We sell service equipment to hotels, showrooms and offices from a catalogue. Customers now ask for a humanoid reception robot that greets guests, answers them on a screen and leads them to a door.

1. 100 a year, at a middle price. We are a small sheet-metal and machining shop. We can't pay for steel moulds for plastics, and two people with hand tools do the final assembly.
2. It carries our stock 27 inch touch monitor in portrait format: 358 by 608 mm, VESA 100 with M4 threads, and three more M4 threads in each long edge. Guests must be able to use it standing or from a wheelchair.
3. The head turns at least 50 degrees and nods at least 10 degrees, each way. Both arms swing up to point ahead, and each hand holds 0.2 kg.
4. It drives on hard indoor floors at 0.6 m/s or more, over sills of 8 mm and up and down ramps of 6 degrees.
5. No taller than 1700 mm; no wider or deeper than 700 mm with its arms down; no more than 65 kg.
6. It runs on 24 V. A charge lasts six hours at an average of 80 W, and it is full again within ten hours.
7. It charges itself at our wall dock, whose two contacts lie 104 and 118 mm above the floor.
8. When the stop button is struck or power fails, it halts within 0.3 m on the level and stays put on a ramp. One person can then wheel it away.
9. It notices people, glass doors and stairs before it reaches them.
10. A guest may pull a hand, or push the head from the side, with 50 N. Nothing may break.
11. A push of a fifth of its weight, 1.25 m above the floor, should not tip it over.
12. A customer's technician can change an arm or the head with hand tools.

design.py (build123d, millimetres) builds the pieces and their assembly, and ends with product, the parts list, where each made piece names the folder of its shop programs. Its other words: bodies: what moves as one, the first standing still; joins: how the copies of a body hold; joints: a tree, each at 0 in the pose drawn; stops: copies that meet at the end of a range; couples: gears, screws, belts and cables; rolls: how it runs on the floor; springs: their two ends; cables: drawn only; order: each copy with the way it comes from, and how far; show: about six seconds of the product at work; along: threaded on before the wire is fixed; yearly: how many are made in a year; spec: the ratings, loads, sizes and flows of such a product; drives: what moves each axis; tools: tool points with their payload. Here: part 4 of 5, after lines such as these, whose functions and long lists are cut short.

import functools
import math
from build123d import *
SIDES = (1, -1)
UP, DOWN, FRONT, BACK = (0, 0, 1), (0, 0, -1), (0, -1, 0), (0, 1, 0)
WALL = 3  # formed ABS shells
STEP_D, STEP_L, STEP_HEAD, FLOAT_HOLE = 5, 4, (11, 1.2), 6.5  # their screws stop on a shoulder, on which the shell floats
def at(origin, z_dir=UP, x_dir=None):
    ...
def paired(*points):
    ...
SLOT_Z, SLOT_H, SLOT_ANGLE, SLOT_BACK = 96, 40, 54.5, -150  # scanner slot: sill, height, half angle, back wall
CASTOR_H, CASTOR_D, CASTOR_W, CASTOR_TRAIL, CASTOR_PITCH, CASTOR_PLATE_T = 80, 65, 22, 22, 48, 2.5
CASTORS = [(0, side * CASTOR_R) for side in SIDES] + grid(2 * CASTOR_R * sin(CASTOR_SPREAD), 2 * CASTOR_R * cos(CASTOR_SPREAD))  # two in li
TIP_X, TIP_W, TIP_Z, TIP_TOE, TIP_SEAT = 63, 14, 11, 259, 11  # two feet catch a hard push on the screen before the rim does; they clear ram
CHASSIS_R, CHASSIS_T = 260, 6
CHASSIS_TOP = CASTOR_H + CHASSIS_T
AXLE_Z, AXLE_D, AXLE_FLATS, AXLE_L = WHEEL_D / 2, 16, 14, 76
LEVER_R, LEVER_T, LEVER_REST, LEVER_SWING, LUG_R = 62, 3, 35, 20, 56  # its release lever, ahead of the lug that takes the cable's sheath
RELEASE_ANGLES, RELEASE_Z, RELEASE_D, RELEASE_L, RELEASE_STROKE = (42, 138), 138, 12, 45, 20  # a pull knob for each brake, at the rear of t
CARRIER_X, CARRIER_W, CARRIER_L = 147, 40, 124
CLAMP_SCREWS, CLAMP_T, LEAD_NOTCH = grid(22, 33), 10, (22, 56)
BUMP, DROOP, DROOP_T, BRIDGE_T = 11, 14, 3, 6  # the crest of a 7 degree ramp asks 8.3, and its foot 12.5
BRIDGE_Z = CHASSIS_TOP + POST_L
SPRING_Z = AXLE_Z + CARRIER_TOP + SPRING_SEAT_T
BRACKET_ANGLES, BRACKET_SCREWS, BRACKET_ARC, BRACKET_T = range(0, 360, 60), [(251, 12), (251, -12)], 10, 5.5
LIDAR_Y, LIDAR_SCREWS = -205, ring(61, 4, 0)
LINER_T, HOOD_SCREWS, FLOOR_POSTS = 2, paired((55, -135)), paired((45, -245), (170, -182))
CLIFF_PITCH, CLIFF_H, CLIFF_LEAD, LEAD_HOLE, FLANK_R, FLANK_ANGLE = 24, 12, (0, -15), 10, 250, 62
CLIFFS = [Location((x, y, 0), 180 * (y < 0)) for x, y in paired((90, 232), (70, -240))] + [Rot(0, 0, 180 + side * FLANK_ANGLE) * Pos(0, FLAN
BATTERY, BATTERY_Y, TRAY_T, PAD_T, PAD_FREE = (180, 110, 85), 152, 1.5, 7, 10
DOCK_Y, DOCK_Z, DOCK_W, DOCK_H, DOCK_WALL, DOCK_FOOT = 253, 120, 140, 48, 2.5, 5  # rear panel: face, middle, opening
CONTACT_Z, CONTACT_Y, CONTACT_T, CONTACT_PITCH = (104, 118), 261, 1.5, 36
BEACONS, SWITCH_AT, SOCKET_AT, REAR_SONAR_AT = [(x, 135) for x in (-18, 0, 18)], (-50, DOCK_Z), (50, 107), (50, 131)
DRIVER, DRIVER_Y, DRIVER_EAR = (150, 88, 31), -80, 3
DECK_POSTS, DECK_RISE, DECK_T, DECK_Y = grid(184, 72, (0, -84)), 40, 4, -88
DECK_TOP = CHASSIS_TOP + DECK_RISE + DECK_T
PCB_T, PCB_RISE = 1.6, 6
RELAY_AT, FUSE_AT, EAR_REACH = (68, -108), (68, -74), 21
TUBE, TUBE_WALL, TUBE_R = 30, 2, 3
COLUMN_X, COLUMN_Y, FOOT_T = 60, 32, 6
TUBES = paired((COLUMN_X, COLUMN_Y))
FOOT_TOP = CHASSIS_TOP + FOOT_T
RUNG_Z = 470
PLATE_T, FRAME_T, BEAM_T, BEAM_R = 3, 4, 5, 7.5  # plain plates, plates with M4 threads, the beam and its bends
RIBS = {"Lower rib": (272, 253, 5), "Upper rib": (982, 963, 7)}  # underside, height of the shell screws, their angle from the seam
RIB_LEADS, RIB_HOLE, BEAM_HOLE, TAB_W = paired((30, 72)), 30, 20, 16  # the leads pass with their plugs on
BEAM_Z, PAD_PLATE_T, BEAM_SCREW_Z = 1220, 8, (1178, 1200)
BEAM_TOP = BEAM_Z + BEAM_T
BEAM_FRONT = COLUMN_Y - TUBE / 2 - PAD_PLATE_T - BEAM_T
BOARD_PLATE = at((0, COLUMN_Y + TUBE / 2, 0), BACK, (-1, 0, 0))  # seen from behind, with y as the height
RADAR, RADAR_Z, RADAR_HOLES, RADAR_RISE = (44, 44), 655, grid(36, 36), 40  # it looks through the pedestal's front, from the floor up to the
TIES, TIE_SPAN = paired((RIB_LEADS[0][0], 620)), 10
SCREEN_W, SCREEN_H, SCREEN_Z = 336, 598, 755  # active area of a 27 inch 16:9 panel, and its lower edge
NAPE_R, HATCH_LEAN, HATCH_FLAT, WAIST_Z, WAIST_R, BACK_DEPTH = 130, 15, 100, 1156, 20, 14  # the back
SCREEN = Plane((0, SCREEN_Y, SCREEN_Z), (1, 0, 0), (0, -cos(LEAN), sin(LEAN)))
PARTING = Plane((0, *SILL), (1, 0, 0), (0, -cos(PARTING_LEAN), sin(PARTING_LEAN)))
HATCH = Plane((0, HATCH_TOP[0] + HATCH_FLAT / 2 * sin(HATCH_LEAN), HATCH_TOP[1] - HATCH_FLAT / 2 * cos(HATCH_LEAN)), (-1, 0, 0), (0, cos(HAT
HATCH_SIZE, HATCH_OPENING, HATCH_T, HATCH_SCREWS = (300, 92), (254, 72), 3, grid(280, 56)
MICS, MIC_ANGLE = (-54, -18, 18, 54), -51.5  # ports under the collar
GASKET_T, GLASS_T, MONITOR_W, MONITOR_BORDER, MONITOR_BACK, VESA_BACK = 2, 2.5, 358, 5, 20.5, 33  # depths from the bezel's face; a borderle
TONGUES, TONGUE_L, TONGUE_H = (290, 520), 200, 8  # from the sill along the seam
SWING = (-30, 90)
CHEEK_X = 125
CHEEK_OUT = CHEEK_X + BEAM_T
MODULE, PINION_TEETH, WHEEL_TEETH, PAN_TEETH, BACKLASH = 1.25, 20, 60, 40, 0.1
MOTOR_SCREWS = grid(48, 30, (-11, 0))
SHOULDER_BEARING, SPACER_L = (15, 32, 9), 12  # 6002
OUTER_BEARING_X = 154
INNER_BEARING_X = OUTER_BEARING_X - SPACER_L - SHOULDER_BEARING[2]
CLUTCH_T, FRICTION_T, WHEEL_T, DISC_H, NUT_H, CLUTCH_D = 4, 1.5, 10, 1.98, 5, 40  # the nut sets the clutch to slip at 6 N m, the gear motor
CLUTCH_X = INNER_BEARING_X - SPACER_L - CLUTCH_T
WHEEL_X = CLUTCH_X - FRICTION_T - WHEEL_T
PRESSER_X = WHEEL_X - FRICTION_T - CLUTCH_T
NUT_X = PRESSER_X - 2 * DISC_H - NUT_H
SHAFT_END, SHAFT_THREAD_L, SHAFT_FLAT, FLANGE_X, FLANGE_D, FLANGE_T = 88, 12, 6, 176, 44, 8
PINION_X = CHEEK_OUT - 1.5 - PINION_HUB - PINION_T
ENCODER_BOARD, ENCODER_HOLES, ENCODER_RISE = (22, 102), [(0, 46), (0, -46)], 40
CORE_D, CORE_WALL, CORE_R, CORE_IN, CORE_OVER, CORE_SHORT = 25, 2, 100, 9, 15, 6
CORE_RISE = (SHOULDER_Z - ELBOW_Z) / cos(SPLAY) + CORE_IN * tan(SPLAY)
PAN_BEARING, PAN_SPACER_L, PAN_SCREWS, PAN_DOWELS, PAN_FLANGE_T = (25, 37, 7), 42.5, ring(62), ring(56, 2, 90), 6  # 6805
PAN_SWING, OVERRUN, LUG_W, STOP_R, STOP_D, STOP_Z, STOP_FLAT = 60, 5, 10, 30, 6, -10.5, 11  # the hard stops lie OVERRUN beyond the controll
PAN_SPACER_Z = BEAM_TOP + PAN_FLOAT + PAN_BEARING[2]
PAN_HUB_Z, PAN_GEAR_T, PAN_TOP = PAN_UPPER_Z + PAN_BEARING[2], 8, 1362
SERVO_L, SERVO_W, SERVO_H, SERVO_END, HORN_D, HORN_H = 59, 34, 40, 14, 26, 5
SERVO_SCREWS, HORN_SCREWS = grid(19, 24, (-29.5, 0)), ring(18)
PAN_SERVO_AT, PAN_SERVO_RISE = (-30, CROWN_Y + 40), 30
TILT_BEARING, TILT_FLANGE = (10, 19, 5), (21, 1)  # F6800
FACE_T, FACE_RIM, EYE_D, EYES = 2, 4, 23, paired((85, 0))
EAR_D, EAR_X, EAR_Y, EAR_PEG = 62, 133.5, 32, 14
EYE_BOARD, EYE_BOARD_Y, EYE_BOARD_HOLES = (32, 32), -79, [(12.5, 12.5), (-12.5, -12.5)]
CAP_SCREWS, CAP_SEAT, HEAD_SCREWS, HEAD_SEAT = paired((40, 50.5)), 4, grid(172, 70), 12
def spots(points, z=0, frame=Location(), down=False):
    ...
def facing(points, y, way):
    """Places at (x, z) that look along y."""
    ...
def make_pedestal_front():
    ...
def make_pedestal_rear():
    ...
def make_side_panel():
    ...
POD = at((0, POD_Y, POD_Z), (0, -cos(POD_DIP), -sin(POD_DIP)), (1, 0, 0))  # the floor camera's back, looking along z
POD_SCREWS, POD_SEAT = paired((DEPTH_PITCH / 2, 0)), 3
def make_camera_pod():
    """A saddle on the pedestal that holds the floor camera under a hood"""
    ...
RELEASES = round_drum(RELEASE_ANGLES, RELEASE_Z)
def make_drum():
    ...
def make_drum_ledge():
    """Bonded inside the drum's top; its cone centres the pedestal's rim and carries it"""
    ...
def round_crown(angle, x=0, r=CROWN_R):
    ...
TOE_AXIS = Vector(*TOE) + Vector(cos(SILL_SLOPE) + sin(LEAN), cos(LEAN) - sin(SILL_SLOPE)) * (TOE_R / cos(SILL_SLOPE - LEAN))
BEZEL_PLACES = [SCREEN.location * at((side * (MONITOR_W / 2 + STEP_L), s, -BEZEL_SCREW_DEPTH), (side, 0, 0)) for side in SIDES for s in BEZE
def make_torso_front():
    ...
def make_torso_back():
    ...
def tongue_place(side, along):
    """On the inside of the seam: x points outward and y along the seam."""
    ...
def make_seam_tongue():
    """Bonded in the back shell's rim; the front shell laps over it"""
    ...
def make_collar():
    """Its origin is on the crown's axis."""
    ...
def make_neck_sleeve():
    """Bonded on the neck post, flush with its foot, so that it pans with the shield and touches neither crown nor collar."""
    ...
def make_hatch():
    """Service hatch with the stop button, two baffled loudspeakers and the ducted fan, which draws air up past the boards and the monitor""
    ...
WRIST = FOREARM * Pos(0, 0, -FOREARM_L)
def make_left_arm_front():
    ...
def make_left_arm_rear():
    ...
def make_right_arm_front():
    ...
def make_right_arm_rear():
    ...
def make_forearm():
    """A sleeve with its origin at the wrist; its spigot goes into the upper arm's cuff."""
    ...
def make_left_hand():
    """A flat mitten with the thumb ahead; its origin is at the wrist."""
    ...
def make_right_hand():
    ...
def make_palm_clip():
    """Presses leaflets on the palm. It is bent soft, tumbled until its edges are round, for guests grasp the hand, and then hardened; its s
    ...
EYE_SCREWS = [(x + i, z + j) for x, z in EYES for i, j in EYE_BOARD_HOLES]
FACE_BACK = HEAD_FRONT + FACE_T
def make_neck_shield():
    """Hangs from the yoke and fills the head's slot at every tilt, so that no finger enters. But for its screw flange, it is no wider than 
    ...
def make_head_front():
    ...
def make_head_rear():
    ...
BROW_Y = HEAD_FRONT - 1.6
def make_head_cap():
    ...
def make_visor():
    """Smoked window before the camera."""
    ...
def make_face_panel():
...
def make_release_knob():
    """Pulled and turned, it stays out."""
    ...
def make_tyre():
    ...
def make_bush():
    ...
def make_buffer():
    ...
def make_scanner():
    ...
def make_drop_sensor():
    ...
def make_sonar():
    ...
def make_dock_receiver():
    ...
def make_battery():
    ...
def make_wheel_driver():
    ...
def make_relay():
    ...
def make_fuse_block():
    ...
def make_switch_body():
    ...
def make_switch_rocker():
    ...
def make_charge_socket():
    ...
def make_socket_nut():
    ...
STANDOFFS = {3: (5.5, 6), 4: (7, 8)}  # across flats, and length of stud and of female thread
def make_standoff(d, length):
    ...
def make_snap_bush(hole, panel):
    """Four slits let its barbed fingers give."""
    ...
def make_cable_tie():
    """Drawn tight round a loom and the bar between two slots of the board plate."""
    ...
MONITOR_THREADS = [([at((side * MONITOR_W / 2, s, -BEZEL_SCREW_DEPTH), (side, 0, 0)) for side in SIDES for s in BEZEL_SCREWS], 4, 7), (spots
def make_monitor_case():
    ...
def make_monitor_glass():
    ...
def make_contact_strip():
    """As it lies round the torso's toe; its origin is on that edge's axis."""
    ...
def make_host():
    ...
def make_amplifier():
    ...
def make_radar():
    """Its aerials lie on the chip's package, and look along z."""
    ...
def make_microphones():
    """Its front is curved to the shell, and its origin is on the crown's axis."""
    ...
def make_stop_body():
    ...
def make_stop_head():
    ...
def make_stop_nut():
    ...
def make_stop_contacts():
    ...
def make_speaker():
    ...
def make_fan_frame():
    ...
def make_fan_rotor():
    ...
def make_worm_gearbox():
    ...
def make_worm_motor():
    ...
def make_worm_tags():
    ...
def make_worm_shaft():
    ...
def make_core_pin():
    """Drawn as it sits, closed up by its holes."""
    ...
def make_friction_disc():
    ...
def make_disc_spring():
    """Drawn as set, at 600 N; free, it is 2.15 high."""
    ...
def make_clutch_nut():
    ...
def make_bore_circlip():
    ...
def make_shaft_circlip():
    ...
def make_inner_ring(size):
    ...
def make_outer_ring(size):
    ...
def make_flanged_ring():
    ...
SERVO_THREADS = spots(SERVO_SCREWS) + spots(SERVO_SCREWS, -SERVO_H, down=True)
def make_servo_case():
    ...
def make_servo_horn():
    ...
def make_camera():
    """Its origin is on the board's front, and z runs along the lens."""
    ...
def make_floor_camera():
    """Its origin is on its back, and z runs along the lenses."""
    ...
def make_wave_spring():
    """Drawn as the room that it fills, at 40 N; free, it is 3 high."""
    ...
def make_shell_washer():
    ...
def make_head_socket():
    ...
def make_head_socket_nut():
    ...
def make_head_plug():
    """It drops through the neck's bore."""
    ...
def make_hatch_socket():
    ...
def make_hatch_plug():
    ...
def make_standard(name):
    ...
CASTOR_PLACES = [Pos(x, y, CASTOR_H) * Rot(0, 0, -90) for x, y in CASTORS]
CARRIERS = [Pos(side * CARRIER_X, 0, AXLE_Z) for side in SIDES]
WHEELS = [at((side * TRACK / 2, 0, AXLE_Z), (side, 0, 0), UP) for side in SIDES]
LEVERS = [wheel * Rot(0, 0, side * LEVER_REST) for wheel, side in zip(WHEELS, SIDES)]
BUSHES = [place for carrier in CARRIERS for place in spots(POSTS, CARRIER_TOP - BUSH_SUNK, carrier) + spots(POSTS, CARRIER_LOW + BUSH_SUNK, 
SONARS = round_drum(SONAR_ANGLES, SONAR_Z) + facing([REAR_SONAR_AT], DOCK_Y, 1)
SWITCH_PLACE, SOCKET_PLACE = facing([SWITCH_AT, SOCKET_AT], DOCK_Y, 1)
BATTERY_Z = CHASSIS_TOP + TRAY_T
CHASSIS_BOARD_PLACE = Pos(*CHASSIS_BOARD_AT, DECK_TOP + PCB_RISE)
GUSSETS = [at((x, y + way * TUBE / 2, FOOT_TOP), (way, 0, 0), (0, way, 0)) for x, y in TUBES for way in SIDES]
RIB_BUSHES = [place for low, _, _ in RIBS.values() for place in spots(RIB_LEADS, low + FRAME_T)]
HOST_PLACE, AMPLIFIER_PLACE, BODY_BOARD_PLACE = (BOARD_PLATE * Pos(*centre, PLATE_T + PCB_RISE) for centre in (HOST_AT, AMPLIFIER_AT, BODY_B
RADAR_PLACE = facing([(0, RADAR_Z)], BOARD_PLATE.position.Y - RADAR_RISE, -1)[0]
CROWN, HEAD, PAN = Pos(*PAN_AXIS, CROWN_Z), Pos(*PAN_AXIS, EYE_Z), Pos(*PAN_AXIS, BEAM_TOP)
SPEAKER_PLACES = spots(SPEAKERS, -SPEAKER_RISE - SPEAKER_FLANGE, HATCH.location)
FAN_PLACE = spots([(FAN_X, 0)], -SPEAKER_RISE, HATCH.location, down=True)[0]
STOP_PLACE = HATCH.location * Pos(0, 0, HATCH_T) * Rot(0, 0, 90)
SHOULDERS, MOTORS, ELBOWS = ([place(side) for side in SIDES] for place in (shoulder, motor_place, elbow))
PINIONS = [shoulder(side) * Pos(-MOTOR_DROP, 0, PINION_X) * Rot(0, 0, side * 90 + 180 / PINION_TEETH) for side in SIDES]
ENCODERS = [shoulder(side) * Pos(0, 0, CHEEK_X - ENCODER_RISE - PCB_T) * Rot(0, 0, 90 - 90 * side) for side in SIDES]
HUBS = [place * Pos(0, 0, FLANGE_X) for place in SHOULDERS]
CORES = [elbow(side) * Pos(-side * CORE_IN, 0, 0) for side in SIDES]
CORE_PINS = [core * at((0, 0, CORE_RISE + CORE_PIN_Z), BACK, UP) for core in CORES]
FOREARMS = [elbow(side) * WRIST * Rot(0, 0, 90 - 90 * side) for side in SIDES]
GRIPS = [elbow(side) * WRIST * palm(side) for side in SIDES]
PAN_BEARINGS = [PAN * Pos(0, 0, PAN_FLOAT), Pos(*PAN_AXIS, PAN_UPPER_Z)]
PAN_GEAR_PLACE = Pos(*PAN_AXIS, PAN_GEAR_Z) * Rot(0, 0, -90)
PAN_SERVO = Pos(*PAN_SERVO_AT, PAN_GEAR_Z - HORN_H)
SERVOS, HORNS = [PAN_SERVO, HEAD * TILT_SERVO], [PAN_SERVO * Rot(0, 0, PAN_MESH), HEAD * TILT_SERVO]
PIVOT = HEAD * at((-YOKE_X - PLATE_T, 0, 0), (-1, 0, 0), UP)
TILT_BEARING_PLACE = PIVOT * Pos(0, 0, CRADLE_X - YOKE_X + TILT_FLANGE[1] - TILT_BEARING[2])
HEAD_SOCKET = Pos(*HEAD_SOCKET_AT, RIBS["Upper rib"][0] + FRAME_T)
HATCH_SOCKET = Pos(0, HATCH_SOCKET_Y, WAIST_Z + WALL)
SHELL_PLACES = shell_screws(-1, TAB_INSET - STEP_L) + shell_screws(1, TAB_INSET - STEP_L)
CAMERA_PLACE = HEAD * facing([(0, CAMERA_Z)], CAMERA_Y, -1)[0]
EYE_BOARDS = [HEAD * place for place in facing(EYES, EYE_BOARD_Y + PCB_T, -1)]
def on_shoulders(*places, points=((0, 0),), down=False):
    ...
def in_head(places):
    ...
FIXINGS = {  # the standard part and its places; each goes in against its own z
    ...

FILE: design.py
    "Eye screw": ("TAPPING 2.2x6.5", in_head(facing(EYE_SCREWS, EYE_BOARD_Y + PCB_T, 1))),
    "Cap screw": ("TAPPING 2.9x13", in_head(facing(CAP_SCREWS, CAP_SEAT, 1))),
    "Head screw": ("ISO4762 M3x20", in_head(facing(HEAD_SCREWS, HEAD_SEAT, 1))),
}


def placed(piece, places):
    return [place * piece for place in places]


def fixings(name):
    size, places = FIXINGS[name]
    return placed(make_standard(size), places)


if __name__ == "__main__":
    assembly = Compound(children=[
        Pos(0, 0, CASTOR_H) * make_chassis(),  # Chassis-1
        *placed(make_castor_plate(), CASTOR_PLACES),  # Castor plate
        *placed(make_castor_fork(), CASTOR_PLACES),  # Castor fork
        *placed(make_castor_wheel(), CASTOR_PLACES),  # Castor wheel
        *placed(make_tip_foot(), spots(paired((TIP_X, 0)))),  # Tip foot
        *placed(make_drop_sensor(), [cliff * Pos(0, 0, CASTOR_H) for cliff in CLIFFS]),  # Drop sensor
        *placed(make_snap_bush(LEAD_HOLE, CHASSIS_T), spots(CLIFF_LEADS, CHASSIS_TOP)),  # Cable bush
        *placed(make_post(), spots(POST_HOLES, CHASSIS_TOP)),  # Post
        *placed(make_droop_washer(), spots(POST_HOLES, CHASSIS_TOP)),  # Droop washer
        *placed(make_carrier(), CARRIERS),  # Carrier
        *placed(make_bush(), BUSHES),  # Bush
        *placed(make_axle_clamp(), [carrier * Pos(0, 0, -AXLE_FLATS / 2 - CLAMP_T) for carrier in CARRIERS]),  # Axle clamp
        *placed(make_hub_stator(), WHEELS),  # Hub stator
        *placed(make_hub_brake(), WHEELS),  # Hub brake
        *placed(make_brake_lever(), LEVERS),  # Brake lever
        *placed(make_hub_rotor(), WHEELS),  # Hub rotor
        *placed(make_tyre(), WHEELS),  # Tyre
        *placed(make_wheel_spring(), spots(POST_HOLES, SPRING_Z)),  # Wheel spring
        *placed(make_bridge(), spots(paired((CARRIER_X, 0)), BRIDGE_Z)),  # Bridge
        *placed(make_buffer(), spots(paired((CARRIER_X, 0)), BRIDGE_Z)),  # Buffer
        Pos(0, 0, SLOT_Z - LINER_T) * make_slot_floor(),  # Slot floor-1
        Pos(0, LIDAR_Y, CHASSIS_TOP) * make_scanner(),  # Scanner-1
        Location() * make_slot_hood(),  # Slot hood-1
        Pos(0, DRIVER_Y, CHASSIS_TOP) * make_wheel_driver(),  # Wheel driver-1
        *placed(make_standoff(4, DECK_RISE), spots(DECK_POSTS, CHASSIS_TOP)),  # Deck post
        Pos(0, 0, DECK_TOP - DECK_T) * make_deck(),  # Deck-1
        *placed(make_standoff(3, PCB_RISE), spots(CHASSIS_BOARD_POSTS, DECK_TOP) + spots(BOARD_POSTS, PLATE_T, BOARD_PLATE)),  # Board post
        CHASSIS_BOARD_PLACE * make_chassis_board(),  # Chassis board-1
        Pos(*RELAY_AT, DECK_TOP) * make_relay(),  # Relay-1
        Pos(*FUSE_AT, DECK_TOP) * make_fuse_block(),  # Fuse block-1
        Pos(0, BATTERY_Y, CHASSIS_TOP) * make_battery_tray(),  # Battery tray-1
        Pos(0, BATTERY_Y, BATTERY_Z) * make_battery(),  # Battery-1
        Pos(0, BATTERY_Y, BATTERY_Z) * make_battery_strap(),  # Battery strap-1
        Pos(0, BATTERY_Y, BATTERY_Z + STRAP_RISE) * make_battery_pad(),  # Battery pad-1
        Location() * make_dock_block(),  # Dock block-1
        *placed(make_contact(), facing([(0, z) for z in CONTACT_Z], CONTACT_Y, 1)),  # Charging contact
        *placed(make_dock_receiver(), facing(BEACONS, DOCK_Y, 1)),  # Dock receiver
        SWITCH_PLACE * make_switch_body(),  # Main switch-1
        SWITCH_PLACE * make_switch_rocker(),  # Main switch rocker-1
        SOCKET_PLACE * make_charge_socket(),  # Charging socket-1
        SOCKET_PLACE * Pos(0, 0, -DOCK_WALL) * Rot(180, 0, 0) * make_socket_nut(),  # Socket nut-1
        *placed(make_drum_bracket(), [Location((0, 0, CHASSIS_TOP), a) for a in BRACKET_ANGLES]),  # Drum bracket
        Location() * make_drum(),  # Drum-1
        *placed(make_drum_ledge(), [Rot(0, 0, a + 30) for a in BRACKET_ANGLES]),  # Drum ledge
        *placed(make_sonar(), SONARS),  # Sonar
        *placed(make_release_body(), RELEASES),  # Release body
        *placed(make_release_knob(), RELEASES),  # Release knob
        *placed(make_socket_nut(), [place * Pos(0, 0, -WALL - 0.1) * Rot(180, 0, 0) for place in RELEASES]),  # Release nut
        Pos(0, 0, CHASSIS_TOP) * make_column_foot(),  # Column foot-1
        *placed(make_upright(), spots(TUBES, FOOT_TOP)),  # Upright
        at((-RUNG_L / 2, COLUMN_Y, RUNG_Z), (1, 0, 0), BACK) * make_rung(),  # Rung-1
        BOARD_PLATE * make_board_plate(),  # Board plate-1
        *placed(make_cable_tie(), [Pos(x, BOARD_PLATE.position.Y, z) for x, z in TIES]),  # Cable tie
        *placed(make_gusset(), GUSSETS),  # Gusset
        Pos(0, 0, RIBS["Lower rib"][0]) * make_lower_rib(),  # Lower rib-1
        Pos(0, 0, RIBS["Upper rib"][0]) * make_upper_rib(),  # Upper rib-1
        Pos(0, 0, WAIST_Z - FRAME_T) * make_waist_plate(),  # Waist plate-1
        *placed(make_beam_pad(), facing([(x, sum(BEAM_SCREW_Z) / 2) for x, _ in TUBES], COLUMN_Y - TUBE / 2, -1)),  # Beam pad
        *placed(make_snap_bush(RIB_HOLE, FRAME_T), RIB_BUSHES),  # Rib bush
        *placed(make_snap_bush(BEAM_HOLE, BEAM_T), facing(BEAM_LEADS, BEAM_FRONT, -1)),  # Beam bush
        HEAD_SOCKET * make_head_socket(),  # Head socket-1
        HEAD_SOCKET * Pos(0, 0, -FRAME_T) * Rot(180, 0, 0) * make_head_socket_nut(),  # Head socket nut-1
        HEAD_SOCKET * make_head_plug(),  # Head plug-1
        *placed(make_shell_washer(), [place * Pos(0, 0, -STEP_L) for place in SHELL_PLACES + BEZEL_PLACES]),  # Shell washer
        Location() * make_camera_pod(),  # Camera pod-1
        POD * make_floor_camera(),  # Floor camera-1
        Location() * make_pedestal_front(),  # Pedestal front-1
        Location() * make_pedestal_rear(),  # Pedestal rear-1
        *placed(make_side_panel(), [Location(), Rot(0, 0, 180)]),  # Side panel
        PARTING.location * make_torso_back(),  # Torso back-1
        *placed(make_seam_tongue(), [tongue_place(side, along) for side in SIDES for along in TONGUES]),  # Seam tongue
        HATCH_SOCKET * make_hatch_socket(),  # Hatch socket-1
        HATCH_SOCKET * make_hatch_plug(),  # Hatch plug-1
        *placed(make_nut_strip(), spots(paired((HATCH_SCREWS[0][0], 0)), -WALL - FRAME_T, HATCH.location)),  # Nut strip
        Location() * make_beam(),  # Beam-1
        *placed(make_worm_gearbox(), MOTORS),  # Shoulder gearbox
        *placed(make_worm_motor(), MOTORS),  # Shoulder motor
        *placed(make_worm_tags(), MOTORS),  # Motor tags
        *placed(make_worm_shaft(), [pinion * Pos(0, 0, CHEEK_OUT - PINION_X) * Rot(180, 0, 0) for pinion in PINIONS]),  # Motor shaft
        *placed(make_pinion(), PINIONS),  # Pinion
        *placed(make_shoulder_housing(), SHOULDERS),  # Shoulder housing
        *placed(make_outer_ring(SHOULDER_BEARING), on_shoulders(OUTER_BEARING_X, INNER_BEARING_X)),  # Shoulder bearing outer
        *placed(make_inner_ring(SHOULDER_BEARING), on_shoulders(OUTER_BEARING_X, INNER_BEARING_X)),  # Shoulder bearing inner
        *placed(make_shoulder_spacer(), on_shoulders(OUTER_BEARING_X - SPACER_L, INNER_BEARING_X - SPACER_L)),  # Shoulder spacer
        *placed(make_bore_circlip(), on_shoulders(INNER_BEARING_X, down=True)),  # Bore circlip
        *placed(make_shoulder_shaft(), SHOULDERS),  # Shoulder shaft
        *placed(make_clutch_plate(), on_shoulders(CLUTCH_X, PRESSER_X)),  # Clutch plate
        *placed(make_friction_disc(), on_shoulders(WHEEL_X + WHEEL_T, WHEEL_X - FRICTION_T)),  # Friction disc
        *placed(make_shoulder_wheel(), on_shoulders(WHEEL_X)),  # Shoulder wheel
        *placed(make_disc_spring(), [p for pair in zip(on_shoulders(PRESSER_X, down=True), on_shoulders(NUT_X + NUT_H)) for p in pair]),  # Disc spring
        *placed(make_clutch_nut(), on_shoulders(NUT_X)),  # Clutch nut
        *placed(make_standoff(3, ENCODER_RISE), on_shoulders(CHEEK_X, points=ENCODER_HOLES, down=True)),  # Encoder post
        *placed(make_encoder_board(), ENCODERS),  # Encoder board
        PAN * make_pan_housing(),  # Pan housing-1
        Pos(*PAN_AXIS, PAN_SPACER_Z) * make_wave_spring(),  # Wave spring-1
        *placed(make_outer_ring(PAN_BEARING), PAN_BEARINGS),  # Pan bearing outer
        *placed(make_inner_ring(PAN_BEARING), PAN_BEARINGS),  # Pan bearing inner
        Pos(*PAN_AXIS, PAN_SPACER_Z) * make_pan_spacer(),  # Pan spacer-1
        PAN * Rot(0, 0, -90) * make_pan_shaft(),  # Pan shaft-1
        *placed(make_shaft_circlip(), [PAN * Pos(0, 0, z) * Rot(180, 0, 0) for z in PAN_CLIPS]),  # Shaft circlip
        PAN * Pos(0, 0, STOP_Z) * Rot(0, 0, -90) * make_stop_plate(),  # Stop plate-1
        PAN_GEAR_PLACE * make_pan_gear(),  # Pan gear-1
        *placed(make_standoff(3, PAN_SERVO_RISE), spots(SERVO_POSTS, BEAM_TOP + PAN_SERVO_RISE, down=True)),  # Servo post
        *placed(make_servo_case(), SERVOS),  # Servo
        *placed(make_servo_horn(), HORNS),  # Servo horn
        HORNS[0] * Pos(0, 0, HORN_H) * make_servo_gear(),  # Servo gear-1
        SCREEN.location * make_monitor_case(),  # Monitor-1
        SCREEN.location * make_monitor_glass(),  # Screen-1
        SCREEN.location * Pos(0, SCREEN_H / 2, -WALL - GASKET_T) * make_screen_gasket(),  # Screen gasket-1
        Location() * make_left_rail(),  # Left rail-1
        Location() * make_right_rail(),  # Right rail-1
        HOST_PLACE * make_host(),  # Host-1
        AMPLIFIER_PLACE * make_amplifier(),  # Amplifier-1
        BODY_BOARD_PLACE * make_body_board(),  # Body board-1
        *placed(make_standoff(3, RADAR_RISE), spots(RADAR_POSTS, 0, BOARD_PLATE, down=True)),  # Radar post
        RADAR_PLACE * make_radar(),  # Radar-1
        PARTING.location * make_torso_front(),  # Torso front-1
        Pos(0, TOE_AXIS.X, TOE_AXIS.Y) * make_contact_strip(),  # Contact strip-1
        round_crown(MIC_ANGLE, r=0) * make_microphones(),  # Microphones-1
        CROWN * make_collar(),  # Collar-1
        Pos(*PAN_AXIS, PAN_TOP) * make_neck_sleeve(),  # Neck sleeve-1
        HATCH.location * make_hatch(),  # Hatch-1
        *placed(make_speaker(), SPEAKER_PLACES),  # Loudspeaker
        FAN_PLACE * make_fan_frame(),  # Fan-1
        FAN_PLACE * make_fan_rotor(),  # Fan rotor-1
        STOP_PLACE * make_stop_body(),  # Stop button body-1
        STOP_PLACE * make_stop_head(),  # Stop button head-1
        STOP_PLACE * make_stop_contacts(),  # Stop button contacts-1
        HATCH.location * Pos(0, 0, 2) * make_stop_nut(),  # Stop button nut-1
        Pos(*PAN_AXIS, PAN_TOP) * make_neck_post(),  # Neck post-1
        HEAD * make_yoke(),  # Yoke-1
        HEAD * make_neck_shield(),  # Neck shield-1
        HEAD * make_cradle(),  # Cradle-1
        TILT_BEARING_PLACE * make_flanged_ring(),  # Tilt bearing outer-1
        TILT_BEARING_PLACE * make_inner_ring(TILT_BEARING),  # Tilt bearing inner-1
        PIVOT * make_tilt_pivot(),  # Tilt pivot-1
        HEAD * make_head_front(),  # Head front-1
        HEAD * make_head_rear(),  # Head rear-1
        HEAD * make_head_cap(),  # Head cap-1
        HEAD * facing([(0, 0)], BROW_Y, -1)[0] * make_visor(),  # Visor-1
        HEAD * facing([(0, 0)], FACE_BACK, -1)[0] * make_face_panel(),  # Face panel-1
        *placed(make_eye(), in_head(facing(EYES, FACE_BACK, -1))),  # Eye
        *placed(make_eye_board(), EYE_BOARDS),  # Eye board
        CAMERA_PLACE * make_camera(),  # Camera-1

        *placed(make_ear(), [HEAD * at((0, EAR_Y, 0), (side, 0, 0), UP) for side in SIDES]),  # Ear
        *placed(make_arm_hub(), HUBS),  # Arm hub
        *placed(make_arm_core(), CORES),  # Arm core
        *placed(make_core_plug(), [core * Pos(0, 0, CORE_RISE + CORE_OVER) for core in CORES]),  # Core plug
        *placed(make_core_pin(), CORE_PINS),  # Core pin
        ELBOWS[0] * make_left_arm_front(),  # Left arm front-1
        ELBOWS[0] * make_left_arm_rear(),  # Left arm rear-1
        ELBOWS[1] * make_right_arm_front(),  # Right arm front-1
        ELBOWS[1] * make_right_arm_rear(),  # Right arm rear-1
        *placed(make_forearm(), FOREARMS),  # Forearm
        ELBOWS[0] * WRIST * make_left_hand(),  # Left hand-1
        ELBOWS[1] * WRIST * make_right_hand(),  # Right hand-1
        *placed(make_palm_clip(), GRIPS),  # Palm clip
        *fixings("Castor screw"),  # Castor screw
        *fixings("Drop sensor screw"),  # Drop sensor screw
        *fixings("Tip screw"),  # Tip screw
        *fixings("Post washer"),  # Post washer
        *fixings("Post screw"),  # Post screw
        *fixings("Spring seat"),  # Spring seat
        *fixings("Bridge screw"),  # Bridge screw
        *fixings("Clamp screw"),  # Clamp screw
        *fixings("Floor standoff"),  # Floor standoff
        *fixings("Floor screw"),  # Floor screw
        *fixings("Scanner screw"),  # Scanner screw
        *fixings("Hood screw"),  # Hood screw
        *fixings("Foot screw"),  # Foot screw
        *fixings("Driver screw"),  # Driver screw
        *fixings("Deck screw"),  # Deck screw
        *fixings("Relay screw"),  # Relay screw
        *fixings("Chassis board screw"),  # Chassis board screw
        *fixings("Strap screw"),  # Strap screw
        *fixings("Contact stud"),  # Contact stud
        *fixings("Contact nut"),  # Contact nut
        *fixings("Dock screw"),  # Dock screw
        *fixings("Bracket screw"),  # Bracket screw
        *fixings("Floor camera screw"),  # Floor camera screw
        *fixings("Pod screw"),  # Pod screw
        *fixings("Pedestal screw"),  # Pedestal screw
        *fixings("Waist screw"),  # Waist screw
        *fixings("Beam screw"),  # Beam screw
        *fixings("Rail screw"),  # Rail screw
        *fixings("VESA screw"),  # VESA screw
        *fixings("Board screw"),  # Board screw
        *fixings("Radar screw"),  # Radar screw
        *fixings("Back screw"),  # Back screw
        *fixings("Bezel screw"),  # Bezel screw
        *fixings("Hatch screw"),  # Hatch screw
        *fixings("Speaker screw"),  # Speaker screw
        *fixings("Fan screw"),  # Fan screw
        *fixings("Stop pin"),  # Stop pin
        *fixings("Motor screw"),  # Motor screw
        *fixings("Pinion screw"),  # Pinion screw
        *fixings("Housing screw"),  # Housing screw
        *fixings("Encoder magnet"),  # Encoder magnet
        *fixings("Encoder screw"),  # Encoder screw
        *fixings("Hub screw"),  # Hub screw
        *fixings("Core screw"),  # Core screw
        *fixings("Shell insert"),  # Shell insert
        *fixings("Shell screw"),  # Shell screw
        *fixings("Wrist insert"),  # Wrist insert
        *fixings("Wrist screw"),  # Wrist screw
        *fixings("Palm insert"),  # Palm insert
        *fixings("Palm screw"),  # Palm screw
        *fixings("Pan dowel"),  # Pan dowel
        *fixings("Pan housing screw"),  # Pan housing screw
        *fixings("Pan gear screw"),  # Pan gear screw
        *fixings("Servo post screw"),  # Servo post screw
        *fixings("Servo gear screw"),  # Servo gear screw
        *fixings("Neck screw"),  # Neck screw
        *fixings("Shield screw"),  # Shield screw
        *fixings("Tilt servo screw"),  # Tilt servo screw
        *fixings("Horn screw"),  # Horn screw
        *fixings("Pivot nut"),  # Pivot nut
        *fixings("Pivot screw"),  # Pivot screw
        *fixings("Head insert"),  # Head insert
        *fixings("Cradle screw"),  # Cradle screw
        *fixings("Camera screw"),  # Camera screw
        *fixings("Eye screw"),  # Eye screw
        *fixings("Cap screw"),  # Cap screw
        *fixings("Head screw"),  # Head screw
    ])


# ---- The product

SILVER, PALE, GREY = "#b4b9bc paint", "#dcdcdc paint", "#a8a9a9 paint"
STEEL, SHEET, ALUMINIUM, ALLOY_SHEET = "mild steel S235", "steel DC01", "aluminium 6061-T6", "aluminium 5052-H32"
MADE = [  # material, finish, pieces
    (STEEL, "dark grey paint", "Chassis, Column foot, Upright, Rung, Gusset, Lower rib, Upper rib, Waist plate, Beam pad, Board plate"),
    (STEEL, "zinc steel", "Axle clamp, Bridge, Left rail, Right rail, Nut strip, Clutch plate, Stop plate"),
    ("structural steel S355", "zinc steel", "Beam"),
    (SHEET, "zinc steel", "Battery tray, Battery strap"),
    ("hardened shaft steel", "steel", "Post"),
    ("spring steel", "steel", "Wheel spring"),
    ("spring steel", "#e6e7e7 paint", "Palm clip"),
    ("steel C45", "blackened steel", "Pinion, Shoulder wheel"),
    ("stainless steel 303", "stainless steel", "Shoulder spacer, Tilt pivot"),
    (ALUMINIUM, "aluminium", "Carrier, Shoulder housing, Arm hub, Pan housing, Pan spacer, Pan shaft, Pan gear, Neck post, Arm core, Core plug"),
    ("aluminium 7075-T6", "aluminium", "Shoulder shaft"),
    (ALLOY_SHEET, "aluminium", "Deck, Yoke, Cradle"),
    (ALLOY_SHEET, "#c4c4c4 paint", "Slot hood, Slot floor"),
    ("brass C260", "nickel", "Charging contact"),
    ("acetal (POM)", "white plastic", "Servo gear"),
    ("rubber NBR", "black rubber", "Droop washer"),
    ("foam", "black foam", "Battery pad, Screen gasket"),
    ("ABS", SILVER, "Pedestal front, Pedestal rear"),
    ("ABS", "#a3afb3 paint", "Drum"),
    ("ABS", "#b7c3c7 paint", "Side panel"),
    ("ABS", PALE, "Torso front, Torso back"),
    ("PA12", "#c3c5c6 paint", "Left arm front, Left arm rear, Right arm front, Right arm rear, Forearm, Neck sleeve, Neck shield"),
    ("PA12", "#e6e7e7 paint", "Left hand, Right hand, Head cap"),
    ("PA12", PALE, "Hatch"),
    ("PA12", GREY, "Head front, Head rear"),
    ("PA12", "#8fa9c9 paint", "Collar"),
    ("PA12", "black paint", "Ear, Dock block, Camera pod"),
    ("PA12", "white plastic", "Drum bracket, Drum ledge, Seam tongue, Tip foot"),
    ("acrylic", "#a8a9a9 plastic", "Face panel"),
    ("acrylic", "#848686 plastic", "Visor"),
    ("acrylic", "#2fc0c6 plastic", "Eye"),
    ("FR4", "green", "Chassis board, Body board, Encoder board, Eye board"),
]
PITCH = {3: 0.5, 4: 0.7, 5: 0.8, 6: 1}


def xyz(vector):
    return [round(v, 4) for v in Vector(vector)]


def axis_of(place, sign=1):
    return xyz(Plane(place).z_dir * sign)


def thread(d, start, end, male=False, pitch=None):
    return {"male": male, "d": d, "pitch": pitch or PITCH[d], "from": [0, 0, start], "to": [0, 0, end]}


def tapped(places, d, depth):
    return [{**thread(d, 0, 0), "from": xyz(place.position), "to": xyz((place * Pos(0, 0, -depth)).position)} for place in places]


def unit(name, *parts):
    """The pieces of one bought unit, each as (name, material, finish, grams) and its threads."""
    return {piece: {"bought": name, "material": material, "finish": finish, "grams": grams, **({"threads": threads} if threads else {})} for piece, material, finish, grams, *threads in parts}


def standoff_unit(piece, d, length, grams):
    flats, stud = STANDOFFS[d]
    return unit(f"male-female hexagon standoff M{d} x {length} + {stud}, {flats} across flats, brass",
                (piece, "brass", "brass", grams, thread(d, 0, -stud, True), thread(d, length, max(length - stud, 1.5))))


PIECES = {
    **{name: {"folder": name.lower().replace(" ", "_"), "material": material, "finish": finish} for material, finish, names in MADE for name in names.split(", ")},
    **{name: {"bought": size} for name, (size, _) in FIXINGS.items()},
    **{f"{name} bearing {part}": {"bought": f"BEARING {size}"} for name, size in (("Shoulder", 6002), ("Pan", 6805)) for part in ("outer", "inner")},
    **unit("flanged ball bearing F6800ZZ, 10 x 19 x 5", ("Tilt bearing outer", "steel", "steel", 4.2), ("Tilt bearing inner", "steel", "steel", 1.9)),
    **unit("low swivel castor, top plate 60 x 60 x 2.5, 65 x 22 polyurethane, 80 high, 50 kg", ("Castor plate", "zinc steel", "zinc steel", 98), ("Castor fork", "zinc steel", "zinc steel", 100), ("Castor wheel", "rubber", "grey", 58)),
    **unit("hub servo motor 6.5 inch, 24 V 150 W, 5 N m, with encoder and spring-applied brake 4 N m, 24 V 8 W, with release lever", ("Hub stator", "steel", "steel", 1500), ("Hub brake", "steel", "zinc steel", 480),
           ("Brake lever", "steel", "zinc steel", 35), ("Hub rotor", "aluminium", "black paint", 1050), ("Tyre", "rubber", "black rubber", 400)),
    **unit("twist-lock pull knob with Bowden cable, stroke 20, M12 x 1 bush", ("Release body", "brass", "nickel", 23, thread(RELEASE_D, -RELEASE_THREAD_L, 0, True, 1)),
           ("Release knob", "PA6", "red plastic", 14), ("Release nut", "brass", "nickel", 2, thread(RELEASE_D, 0, 4.3, pitch=1))),
    **unit("linear ball bush KH1228PP, 12 x 19 x 28, drawn cup for a press fit, sealed and greased, 510 N static", ("Bush", "bearing steel", "steel", 18)),
    **unit("rubber buffer 20 x 30, stud M6 x 6", ("Buffer", "rubber", "black rubber", 18, thread(6, 0, BRIDGE_T, True))),
    **unit("snap bushing (cable grommet) for a 30 mm hole, 4 mm panel, nylon", ("Rib bush", "PA6", "black plastic", 2)),
    **unit("snap bushing (cable grommet) for a 20 mm hole, 5 mm panel, nylon", ("Beam bush", "PA6", "black plastic", 1.1)),
    **unit("snap bushing (cable grommet) for a 10 mm hole, 6 mm panel, nylon", ("Cable bush", "PA6", "black plastic", 0.4)),
    **unit("cable tie 3.6 x 140, nylon", ("Cable tie", "PA6", "black plastic", 0.4)),
    **unit("laser scanner (lidar), 25 m, 5 V 2 W", ("Scanner", "PC", "black plastic", 190, *tapped(spots(LIDAR_SCREWS, down=True), 3, 6))),
    **unit("radar module 60 GHz, 120 x 120 degrees, 0.2 to 5 m, USB 5 V 1.5 W", ("Radar", "FR4", "green", 12)),
    **unit("self-adhesive contact strip (EPDM safety edge) 350 x 12 x 4, closes at 5 N, with 8k2 end resistor and flat lead", ("Contact strip", "rubber", "#dcdcdc rubber", 20)),
    **unit("infrared drop sensor, 5 V", ("Drop sensor", "ABS", "black plastic", 6)),
    **unit("ultrasonic sensor 16 mm, 40 kHz, 5 V", ("Sonar", "ABS", "grey plastic", 7)),
    **unit("infrared receiver in a 6 mm sleeve, 38 kHz, 5 V", ("Dock receiver", "PC", "black plastic", 1)),
    **unit("lithium-ion battery pack 24 V 25 Ah, 7 x 5 cells 21700 of 5 Ah, with protection board and thermistor", ("Battery", "PVC", "blue plastic", 3200)),
    **unit("dual hub servo driver 24 V, 2 x 15 A, RS-485, with enable input and two brake outputs", ("Wheel driver", "aluminium", "black paint", 430)),
    **unit("relay 40 A, coil 24 V 1.8 W", ("Relay", "PA6", "black plastic", 35)),
    **unit("blade fuse 20 A 32 V in its holder", ("Fuse block", "PA6", "black plastic", 16)),
    **unit("round rocker switch, hole 23, on-off, 16 A 250 V", ("Main switch", "PA6", "black plastic", 6), ("Main switch rocker", "PC", "black plastic", 2.5)),
    **unit("charging socket for a 5.5 x 2.5 barrel plug, M12, 30 V 5 A", ("Charging socket", "PA6", "black plastic", 2.6, thread(12, -14, 0, True, 1)), ("Socket nut", "brass", "nickel", 2, thread(12, 0, 4.3, pitch=1))),
    **standoff_unit("Deck post", 4, DECK_RISE, 14.4),
    **standoff_unit("Board post", 3, PCB_RISE, 1.4),
    **standoff_unit("Servo post", 3, PAN_SERVO_RISE, 6.7),
    **standoff_unit("Encoder post", 3, ENCODER_RISE, 8.9),
    **standoff_unit("Radar post", 3, RADAR_RISE, 8.9),
    **unit("diametrically magnetised neodymium disc magnet 6 x 3, N35, for on-axis angle sensors", ("Encoder magnet", "neodymium", "nickel", 0.64)),
    **unit("slotted spring pin ISO 8752 3 x 24, heavy duty, 6.32 kN", ("Core pin", "spring steel", "oiled spring steel", 0.8)),
    **unit("narrow-border open-frame touch monitor 27 inch, USB touch, 24 V 28 W, wide-range input, VESA 100", ("Monitor", "steel", "dark grey paint", 3000, *[t for row in MONITOR_THREADS for t in tapped(*row)]), ("Screen", "glass", "black", 1350)),
    **unit("Android computer module, four cores, Wi-Fi, 12 V 8 W, with heat sink", ("Host", "FR4", "green", 110)),
    **unit("stereo amplifier module 12 V, 2 x 5 W", ("Amplifier", "FR4", "green", 28)),
    **unit("linear array of four microphones, USB 5 V", ("Microphones", "FR4", "black", 9)),
    **unit("stereo depth camera module, 2 x 2 megapixel, 50 mm base, 90 x 70 degrees, USB 5 V", ("Camera", "FR4", "black", 18)),
    **unit("depth camera 90 x 25 x 25, 0.3 to 3 m, 87 x 58 degrees, USB 5 V 2 W", ("Floor camera", "aluminium", "black paint", 75, *tapped(spots(POD_SCREWS, down=True), 3, 5))),
    **unit("panel socket M12, 12 pins, 30 V 1.5 A, with its nut", ("Head socket", "brass", "nickel", 21, thread(16, -15, 0, True, 1.5), thread(12, -5, 4, pitch=1)),
           ("Head socket nut", "brass", "nickel", 2.8, thread(16, 0, 3, pitch=1.5))),
    **unit("slim crimp plug M12, 12 pins, shielded, 30 V 1.5 A", ("Head plug", "brass", "nickel", 32, thread(12, -5, 4, True, 1))),
    **unit("keyed latching connector pair, 2 x 5 pins at 3 mm, 5 A, on an adhesive foot", ("Hatch socket", "PA6", "black plastic", 3.5), ("Hatch plug", "PA6", "black plastic", 2)),
    **unit("low-head step screw M4 x 6, shoulder 5 x 4, head 11 x 1.2, with nylon patch",
           *[(name, "stainless steel", "stainless steel", 2, thread(4, -STEP_L, -STEP_L - 6, True)) for name in ("Pedestal screw", "Bezel screw")]),
    **unit("self-adhesive foam washer 9 x 5.5 x 1.2", ("Shell washer", "foam", "black foam", 0.02)),
    **unit("wave spring washer for a 37 mm bearing bore, 36.5 x 31 x 0.3, free height 3", ("Wave spring", "spring steel", "blackened spring steel", 0.7)),
    **unit("loudspeaker 52 mm, 4 ohm, 5 W", ("Loudspeaker", "zinc steel", "black paint", 106)),
    **unit("fan 40 x 40 x 10, 12 V 1 W, 11 m3/h", ("Fan", "PBT", "black plastic", 10), ("Fan rotor", "PBT", "dark grey plastic", 6.8)),
    **unit("emergency stop button 22 mm, 40 mm head, twist release, 2 NC", ("Stop button body", "PA6", "black plastic", 14, thread(22, -13, -0.5, True, 1.5)), ("Stop button head", "PA6", "red plastic", 14),
           ("Stop button nut", "PA6", "grey plastic", 4, thread(22, -8, -2, pitch=1.5)), ("Stop button contacts", "PA6", "grey plastic", 28)),
    **unit("worm gear motor 24 V 30 rpm, 1.8 N m, 58 x 40, shaft 8 mm", ("Shoulder gearbox", "zinc alloy", "zinc alloy", 230, *tapped(spots(MOTOR_SCREWS), 4, 6)),
           ("Shoulder motor", "nickel steel", "nickel", 160), ("Motor tags", "brass", "brass", 0.2), ("Motor shaft", "steel", "steel", 18.7)),
    **unit("bus servo 12 V, 272:1, 2 N m rated, with absolute encoder", ("Servo", "aluminium", "black paint", 150, *tapped(SERVO_THREADS, 3, 7)),
           ("Servo horn", "aluminium", "aluminium", 15, *tapped(spots(HORN_SCREWS, HORN_H), 3, 7))),
    **unit("friction washer 40 x 15.3 x 1.5, brake lining", ("Friction disc", "phenolic laminate", "brown", 3)),
    **unit("disc spring DIN 2093 B, 31.5 x 16.3 x 1.25, 1900 N", ("Disc spring", "spring steel", "blackened spring steel", 5.6)),
    **unit("self-locking shaft nut M15 x 1", ("Clutch nut", "steel", "zinc steel", 11, thread(15, 0, NUT_H, pitch=1))),
    **unit("bore circlip DIN 472 32 x 1.2, groove 33.7 x 1.3", ("Bore circlip", "spring steel", "blackened spring steel", 2.3)),
    **unit("shaft circlip DIN 471 25 x 1.2, groove 23.9 x 1.3", ("Shaft circlip", "spring steel", "blackened spring steel", 1.8)),
}
PIECES["Shoulder shaft"]["threads"] = [thread(15, SHAFT_END, SHAFT_END + SHAFT_THREAD_L, True, 1)]
for name in ("Bore circlip", "Shaft circlip", "Cable tie", "Core pin"):
    PIECES[name]["flexible"] = True
PAIR = list(enumerate(zip(("left", "right"), SIDES)))


def batch(name, count=1, k=0):
    """The k-th lot of count copies of a piece."""
    return [f"{name}-{k * count + n + 1}" for n in range(count)]


def every(*names):
    return [copy for name in names for copy in batch(name, len(FIXINGS[name][1]) if name in FIXINGS else 1)]


def of_side(k, *names):
    """The left or right copies of pieces; a pair (name, count) has several a side."""
    counts = [name if isinstance(name, tuple) else (name, len(FIXINGS[name][1]) // 2 if name in FIXINGS else 1) for name in names]
    return [copy for name, count in counts for copy in batch(name, count, k)]


def joined(how, first, second):
    """Each of the first copies is joined to its share of the second."""
    return [[copy, second[n * len(second) // len(first)], how] for n, copy in enumerate(first)]


BODIES = {"frame": ["Chassis-1"]}
JOINTS, STOPS, COUPLES, DRIVES, SPRINGS = [], [], [], [], []


def link(name, on, place, axis, copies, kind="hinge", **more):
    """A body, and the joint of the same name that carries it."""
    BODIES[name] = copies
    JOINTS.append({"name": name, "type": kind, "on": on, "moves": name, "at": xyz(place.position), "axis": list(axis), **more})


for k, place in enumerate(CASTOR_PLACES):
    link(f"castor {k + 1}", "frame", place, UP, of_side(k, "Castor fork"))
    link(f"castor wheel {k + 1}", f"castor {k + 1}", place * CASTOR_AXLE, (1, 0, 0), of_side(k, "Castor wheel"))
for k, (hand, side) in PAIR:
    carrier, wheel, lever, knob, arm, pinion = (f"{hand} {name}" for name in ("springing", "wheel", "brake lever", "brake release", "arm", "pinion"))
    link(carrier, "frame", CARRIERS[k], UP, of_side(k, "Carrier", ("Bush", 4), "Spring seat", "Axle clamp", "Clamp screw", "Hub stator", "Hub brake"), "slide", range=[-DROOP, BUMP], holds_by="load")
    link(wheel, carrier, WHEELS[k], (1, 0, 0), of_side(k, "Hub rotor", "Tyre"))
    link(lever, carrier, WHEELS[k], (-1, 0, 0), of_side(k, "Brake lever"), range=[0, LEVER_SWING])
    link(knob, "frame", RELEASES[k], axis_of(RELEASES[k]), of_side(k, "Release knob"), "slide", range=[0, RELEASE_STROKE], holds_by=of_side(k, "Release knob", "Release body"))
    # The shoulder wheel counts with the arm, though its clutch lets it slip above 6 N m
    link(arm, "frame", HUBS[k], (-1, 0, 0), range=list(SWING), copies=every(*[f"{hand.title()} {name}" for name in ("arm front", "arm rear", "hand")]) + of_side(
        k, "Shoulder shaft", ("Shoulder bearing inner", 2), ("Shoulder spacer", 2), ("Clutch plate", 2), ("Friction disc", 2), "Shoulder wheel", ("Disc spring", 2), "Clutch nut", "Encoder magnet",
        "Arm hub", "Hub screw", "Arm core", "Core plug", "Core pin", "Core screw", "Shell insert", "Shell screw", "Forearm", "Wrist insert", "Wrist screw",
        "Palm clip", "Palm insert", "Palm screw"))
    link(pinion, "frame", PINIONS[k], (-1, 0, 0), of_side(k, "Motor shaft", "Pinion", "Pinion screw"))
    STOPS += [{"joint": carrier, "at": BUMP, "between": of_side(k, "Carrier", "Buffer")}, {"joint": carrier, "at": -DROOP, "between": [f"Carrier-{k + 1}", f"Droop washer-{2 * k + 1}"]}]
    SPRINGS += [{"copy": copy, "from": [carrier, [x, y, SPRING_Z]], "to": ["frame", [x, y, BRIDGE_Z]]} for copy, (x, y) in zip(batch("Wheel spring", 2, k), POST_HOLES[2 * k:])]
    COUPLES += [{"follows": pinion, "drive": arm, "ratio": -WHEEL_TEETH / PINION_TEETH, "between": of_side(k, "Pinion", "Shoulder wheel")},
                {"follows": lever, "drive": knob, "ratio": LEVER_SWING / RELEASE_STROKE, "cable": True}]
    DRIVES += [{"joint": wheel, "by": of_side(k, "Hub stator", "Hub rotor"), "rated": 5, "peak": 10, "speed": 472, "brake": True},
               {"joint": arm, "by": of_side(k, "Shoulder gearbox", "Motor shaft"), "rated": 5, "peak": 6, "speed": 45}]
# The stop plate meets its pins only beyond the controller's range, so it is not among the stops
link("pan", "frame", PAN, UP, range=[-PAN_SWING, PAN_SWING], copies=batch("Pan bearing inner", 2) + batch("Shaft circlip", 2) + ["Servo-2"] + every(
    "Pan shaft", "Pan spacer", "Stop plate", "Pan gear", "Pan gear screw", "Neck post", "Neck sleeve", "Neck screw", "Yoke", "Neck shield", "Shield screw",
    "Tilt servo screw", "Pivot nut", "Pivot screw", "Tilt pivot", "Tilt bearing inner"))
link("pan servo", "frame", PAN_SERVO, UP, every("Servo horn", "Servo gear", "Servo gear screw"))
link("tilt", "pan", HEAD, (1, 0, 0), range=[-15, 15], copies=["Servo horn-2"] + of_side(0, ("Eye", 2), ("Eye board", 2), ("Ear", 2)) + every(
    "Cradle", "Horn screw", "Tilt bearing outer", "Head front", "Head rear", "Head cap", "Visor", "Face panel", "Camera", "Head insert", "Cradle screw", "Camera screw", "Eye screw", "Cap screw", "Head screw"))
link("stop button", "frame", STOP_PLACE, axis_of(STOP_PLACE, -1), every("Stop button head"), "slide", range=[0, 5], holds_by=every("Stop button head", "Stop button body"))
link("main switch", "frame", SWITCH_PLACE, (1, 0, 0), every("Main switch rocker"), range=[-20, 0], holds_by=every("Main switch rocker", "Main switch"))
link("fan", "frame", FAN_PLACE, axis_of(FAN_PLACE), every("Fan rotor"))
COUPLES += [{"follows": "pan servo", "drive": "pan", "ratio": -1, "between": every("Servo gear", "Pan gear")}]
DRIVES += [{"joint": "pan", "by": of_side(0, "Servo", "Servo horn"), "rated": 1.5, "peak": 4, "speed": 60},
           {"joint": "tilt", "by": of_side(1, "Servo", "Servo horn"), "rated": 2, "peak": 4.5, "speed": 45}]

UPRIGHTS, DRUM_BRACKETS, DRUM_LEDGES = batch("Upright", 2), batch("Drum bracket", len(BRACKET_ANGLES)), batch("Drum ledge", len(BRACKET_ANGLES))
WASHERS = batch("Shell washer", len(SHELL_PLACES + BEZEL_PLACES))
RIB_WASHERS, MONITOR_WASHERS = WASHERS[:len(SHELL_PLACES)], WASHERS[len(SHELL_PLACES):]
JOINS = [
    *joined("weld", UPRIGHTS + batch("Gusset", 4), ["Column foot-1"]),
    *joined("weld", batch("Gusset", 4), UPRIGHTS),
    *joined("weld", batch("Beam pad", 2), UPRIGHTS),
    *[[copy, upright, "weld"] for copy in every("Rung", "Board plate", "Lower rib", "Upper rib", "Waist plate") for upright in UPRIGHTS],
    *joined("press", batch("Bush", 8), batch("Carrier", 2)),
    *joined("press", every("Floor standoff"), ["Slot floor-1"]),
    *joined("press", every("Contact stud"), batch("Charging contact", 2)),
    *joined("press", every("Stop pin", "Pan dowel"), ["Beam-1"]),
    *joined("press", batch("Shoulder bearing outer", 4), batch("Shoulder housing", 2)),
    *joined("press", batch("Pan bearing inner", 2), ["Pan shaft-1"]),
    *joined("press", every("Tilt bearing outer", "Pivot nut"), every("Cradle", "Yoke")),
    *joined("press", batch("Core pin", 2), batch("Core plug", 2)),
    *joined("press", every("Head insert"), ["Head front-1"]),
    *joined("press", every("Shell insert"), every("Left arm front", "Right arm front")),
    *joined("press", every("Wrist insert"), every("Left hand", "Right hand")),
    *joined("press", every("Palm insert"), every("Left hand", "Right hand")),
    *joined("snap", ["Main switch-1"], ["Dock block-1"]),
    *joined("snap", batch("Cable bush", len(CLIFFS)), ["Chassis-1"]),
    *joined("snap", batch("Rib bush", 4), every("Lower rib", "Upper rib")),
    *joined("snap", batch("Beam bush", 2), ["Beam-1"]),
    *joined("tie", batch("Cable tie", 2), ["Board plate-1"]),
    *joined("glue", batch("Droop washer", 4), ["Chassis-1"]),
    *joined("glue", batch("Sonar", 4) + DRUM_BRACKETS + DRUM_LEDGES, ["Drum-1"]),
    *joined("glue", RIB_WASHERS, every("Lower rib", "Upper rib") * 2),
    *joined("glue", MONITOR_WASHERS, ["Monitor-1"]),
    *joined("glue", ["Sonar-5"] + batch("Dock receiver", 3), ["Dock block-1"]),
    *joined("glue", batch("Side panel", 2), ["Pedestal front-1"]),
    *joined("glue", batch("Nut strip", 2) + batch("Seam tongue", 4) + ["Hatch socket-1"], ["Torso back-1"]),
    *joined("glue", every("Collar", "Contact strip", "Microphones"), ["Torso front-1"]),
    *joined("glue", ["Neck sleeve-1"], ["Neck post-1"]),
    *joined("glue", every("Battery pad", "Screen gasket", "Visor"), every("Battery strap", "Screen", "Head cap")),
    *joined("glue", every("Encoder magnet"), batch("Shoulder shaft", 2)),
    *joined("glue", ["Face panel-1"] + batch("Eye", 2), ["Head front-1"]),
    *joined("glue", batch("Ear", 2), ["Head rear-1"]),
]


def put(copies, way=None, travel=60):
    copies = [copies] if isinstance(copies, str) else copies
    return {"put": copies, **({"from": xyz(way), "travel": travel} if way is not None else {})}


def drive_in(name, k=0, lots=1, sign=1, travel=None):
    """The steps that bring in the k-th lot of a fixing: one for each direction."""
    size, places = FIXINGS[name]
    count, ways = len(places) // lots, {}
    for copy, place in zip(batch(name, count, k), places[k * count:]):
        ways.setdefault(tuple(axis_of(place, sign)), []).append(copy)
    return [put(copies, way, travel or float(size.partition("x")[2] or 5) + 10) for way, copies in ways.items()]


def group(name, steps, way, travel):
    return [{"group": name, "steps": steps}, put(f"@{name}", way, travel)]


def slid_in(copy, *path):
    """It comes down inside the drum, and then slides out under the ledges."""
    return {"put": [copy], "path": [list(move) for move in path]}


def each_way(copies, places, travel=20):
    return [put(copy, axis_of(place), travel) for copy, place in zip(copies, places)]


def wheel_unit(k, hand):
    return group(f"{hand} wheel unit", [
        put(of_side(k, "Carrier")), put(batch("Bush", 2, 2 * k), UP, 20), put(batch("Bush", 2, 2 * k + 1), DOWN, 30), put(of_side(k, "Hub stator", "Hub brake", "Brake lever", "Hub rotor", "Tyre"), DOWN, 120),
        put(of_side(k, "Axle clamp"), DOWN), *drive_in("Clamp screw", k, 2)], UP, 200)


def shoulder_steps(k, hand, side):
    out, inward = (side, 0, 0), (-side, 0, 0)
    rings = [[f"Shoulder bearing {part}-{2 * k + n}" for part in ("outer", "inner")] for n in (1, 2)]
    stack = [f"{name}-{2 * k + n}" for name, n in (("Shoulder spacer", 2), ("Clutch plate", 1), ("Friction disc", 1))] + of_side(k, "Shoulder wheel")
    stack += [f"{name}-{2 * k + n}" for name, n in (("Friction disc", 2), ("Clutch plate", 2), ("Disc spring", 1), ("Disc spring", 2))] + of_side(k, "Clutch nut", "Encoder magnet")
    return [
        *group(f"{hand} motor", [put(of_side(k, "Shoulder gearbox", "Shoulder motor", "Motor tags", "Motor shaft")), put(of_side(k, "Pinion"), inward), *drive_in("Pinion screw", k, 2)], out, 60),
        *drive_in("Motor screw", k, 2, travel=60),
        *group(f"{hand} bearing unit", [put(of_side(k, "Shoulder housing")), put(rings[0], inward), put(f"Shoulder spacer-{2 * k + 1}", inward), put(rings[1], inward), put(of_side(k, "Bore circlip"), inward)], out, 60),
        *drive_in("Housing screw", k, 2), put(of_side(k, "Shoulder shaft"), out, 100), *[put(copy, inward) for copy in stack],
        put(batch("Encoder post", 2, k), inward), put(of_side(k, "Encoder board"), inward, 30), *drive_in("Encoder screw", k, 2)]


def arm_steps(k, hand, side):
    down, name = axis_of(FOREARMS[k], -1), hand.title()
    whole = [
        put(of_side(k, "Arm core")), put(of_side(k, "Core plug"), axis_of(CORES[k])), put(of_side(k, "Core pin"), BACK, 30),
        *group(f"{hand} arm front", [put(f"{name} arm front-1"), *drive_in("Shell insert", k, 2, travel=30)], FRONT, 100), put(f"{name} arm rear-1", BACK, 100), *drive_in("Shell screw", k, 2, travel=60),
        put(of_side(k, "Forearm"), down, 220), *group(f"{hand} hand", [
            put(f"{name} hand-1"), *drive_in("Wrist insert", k, 2, travel=30), *drive_in("Palm insert", k, 2, travel=30),
            put(of_side(k, "Palm clip"), axis_of(GRIPS[k]), 30), *drive_in("Palm screw", k, 2, travel=30)], down, 60), *drive_in("Wrist screw", k, 2)]
    return [put(of_side(k, "Arm hub"), (side, 0, 0)), *drive_in("Hub screw", k, 2, travel=60), *group(f"{hand} arm", whole, axis_of(HUBS[k] * CORE_SEAT), 80), *drive_in("Core screw", k, 2, travel=80)]


BEHIND_SCREEN, BEHIND_HATCH = -SCREEN.z_dir, -HATCH.z_dir
ORDER = [
    put("Chassis-1"),
    put(batch("Cable bush", len(CLIFFS)), UP), put(batch("Drop sensor", len(CLIFFS)), DOWN), *drive_in("Drop sensor screw"), put(batch("Tip foot", 2), DOWN), *drive_in("Tip screw", travel=80),
    *group("drum", [put("Drum-1"), put(DRUM_BRACKETS, DOWN, 80), put(DRUM_LEDGES, UP, 30)], UP, 150), *drive_in("Bracket screw", travel=100),
    *[step for k, place in enumerate(RELEASES) for step in (put(of_side(k, "Release body", "Release knob"), axis_of(place)), put(of_side(k, "Release nut"), axis_of(place, -1), RELEASE_L))],
    put(batch("Post", 4), UP), *drive_in("Post washer"), *drive_in("Post screw"), put(batch("Droop washer", 4), UP, 150),
    *[step for k, (hand, _) in PAIR for step in wheel_unit(k, hand)],
    *drive_in("Spring seat", travel=60), put(batch("Wheel spring", 4), UP),
    *[step for k, (hand, _) in PAIR for step in group(f"{hand} bridge", [put(of_side(k, "Bridge")), put(of_side(k, "Buffer"), DOWN)], UP, 60)], *drive_in("Bridge screw"),
    {"group": "slot floor", "steps": [put("Slot floor-1"), *drive_in("Floor standoff", sign=-1)]}, slid_in("@slot floor", (0, 30, 0), (0, 0, 120)), *drive_in("Floor screw"),
    put("Scanner-1", UP, 100), *drive_in("Scanner screw"), slid_in("Slot hood-1", (0, 30, 0), (0, 0, 120)), *drive_in("Hood screw", travel=60),
    *[put(of_side(k, "Castor plate", "Castor fork", "Castor wheel"), DOWN, 90) for k in range(len(CASTORS))], *drive_in("Castor screw", travel=80),
    *group("column", [
        put("Column foot-1"), put(UPRIGHTS, UP), put(batch("Gusset", 4), UP), put("Lower rib-1", UP, 1000), put("Rung-1", BACK), put("Board plate-1", BACK), put("Upper rib-1", UP, 300), put("Waist plate-1", UP, 100),
        put(batch("Beam pad", 2), FRONT), put("Head socket-1", UP, 30), put("Head socket nut-1", DOWN, 30), put(batch("Rib bush", 4), UP, 20), *each_way(RIB_WASHERS, SHELL_PLACES)], UP, 160), *drive_in("Foot screw", travel=110),
    put("Wheel driver-1", UP), *drive_in("Driver screw", travel=40), put(batch("Deck post", 4), UP),
    *group("deck", [put("Deck-1"), put(batch("Board post", 4), UP), put("Chassis board-1", UP), *drive_in("Chassis board screw"), put(every("Relay", "Fuse block"), UP), *drive_in("Relay screw", travel=40)], UP, 60),
    *drive_in("Deck screw"),
    {"group": "dock", "steps": [
        put("Dock block-1"), *group("contacts", [put(batch("Charging contact", 2)), *drive_in("Contact stud", sign=-1)], BACK, 30), *drive_in("Contact nut", travel=30),
        put(batch("Dock receiver", 3), FRONT), put(every("Main switch", "Main switch rocker"), BACK), put(["Charging socket-1", "Sonar-5"], BACK), put("Socket nut-1", FRONT)]},
    slid_in("@dock", (0, 0, 2.5), (0, -22, 0), (0, 0, 100)), *drive_in("Dock screw", travel=70), *each_way(batch("Sonar", 4), SONARS, 30),
    put("Battery tray-1", UP, 150), put("Battery-1", UP, 150), *group("strap", [put("Battery strap-1"), put("Battery pad-1", DOWN, 100)], UP, 100), *drive_in("Strap screw"),
    put(batch("Board post", 16)[4:], BACK), put(every("Host", "Amplifier", "Body board"), BACK), *drive_in("Board screw"), {"put": batch("Cable tie", 2), "in_place": "tied"},
    put(batch("Radar post", 4), FRONT), put("Radar-1", FRONT), *drive_in("Radar screw"),
    *group("pedestal front", [
        put("Pedestal front-1"), put(batch("Side panel", 2), BACK, 250),
        *group("pod", [put("Camera pod-1"), put("Floor camera-1", axis_of(POD)), *drive_in("Floor camera screw", travel=60)], FRONT, 60), *drive_in("Pod screw")], FRONT, 450), *drive_in("Pedestal screw", 0, 2),
    *group("torso back", [
        put("Torso back-1"), put(batch("Nut strip", 2), BEHIND_HATCH), put(batch("Seam tongue", 4), PARTING.z_dir),
        put(every("Hatch socket", "Hatch plug"), UP, 20)], UP, 500), *drive_in("Waist screw"),
    {"group": "beam", "steps": [
        put("Beam-1"), put(batch("Beam bush", 2), FRONT, 20), *[step for k, (hand, side) in PAIR for step in shoulder_steps(k, hand, side)],
        *drive_in("Pan dowel"), *drive_in("Stop pin"),
        *group("pan unit", [
            put("Pan shaft-1"), put("Pan gear-1", DOWN, 100), *drive_in("Pan gear screw"), put(of_side(1, "Pan bearing outer", "Pan bearing inner"), DOWN, 100), put("Pan spacer-1", DOWN, 100),
            put("Pan housing-1", DOWN, 100), put("Wave spring-1", DOWN, 40), put(of_side(0, "Pan bearing outer", "Pan bearing inner"), DOWN), put("Shaft circlip-1", DOWN)], UP, 120),
        *drive_in("Pan housing screw", travel=100), put("Stop plate-1", DOWN), put("Shaft circlip-2", DOWN),
        *group("pan servo", [put(of_side(0, "Servo", "Servo horn")), put(batch("Servo post", 4), DOWN), put("Servo gear-1", UP), *drive_in("Servo gear screw")], UP, 150), *drive_in("Servo post screw")]},
    {"put": ["@beam"], "path": [[0, 0, 8], [0, -300, 0]]}, *drive_in("Beam screw"),
    *group("monitor", [
        put(every("Monitor", "Screen")), put("Screen gasket-1", SCREEN.z_dir), *each_way(MONITOR_WASHERS, BEZEL_PLACES),
        put(every("Left rail", "Right rail"), BEHIND_SCREEN), *drive_in("VESA screw")], UP, 650),
    *drive_in("Rail screw", travel=140), *drive_in("Back screw"),
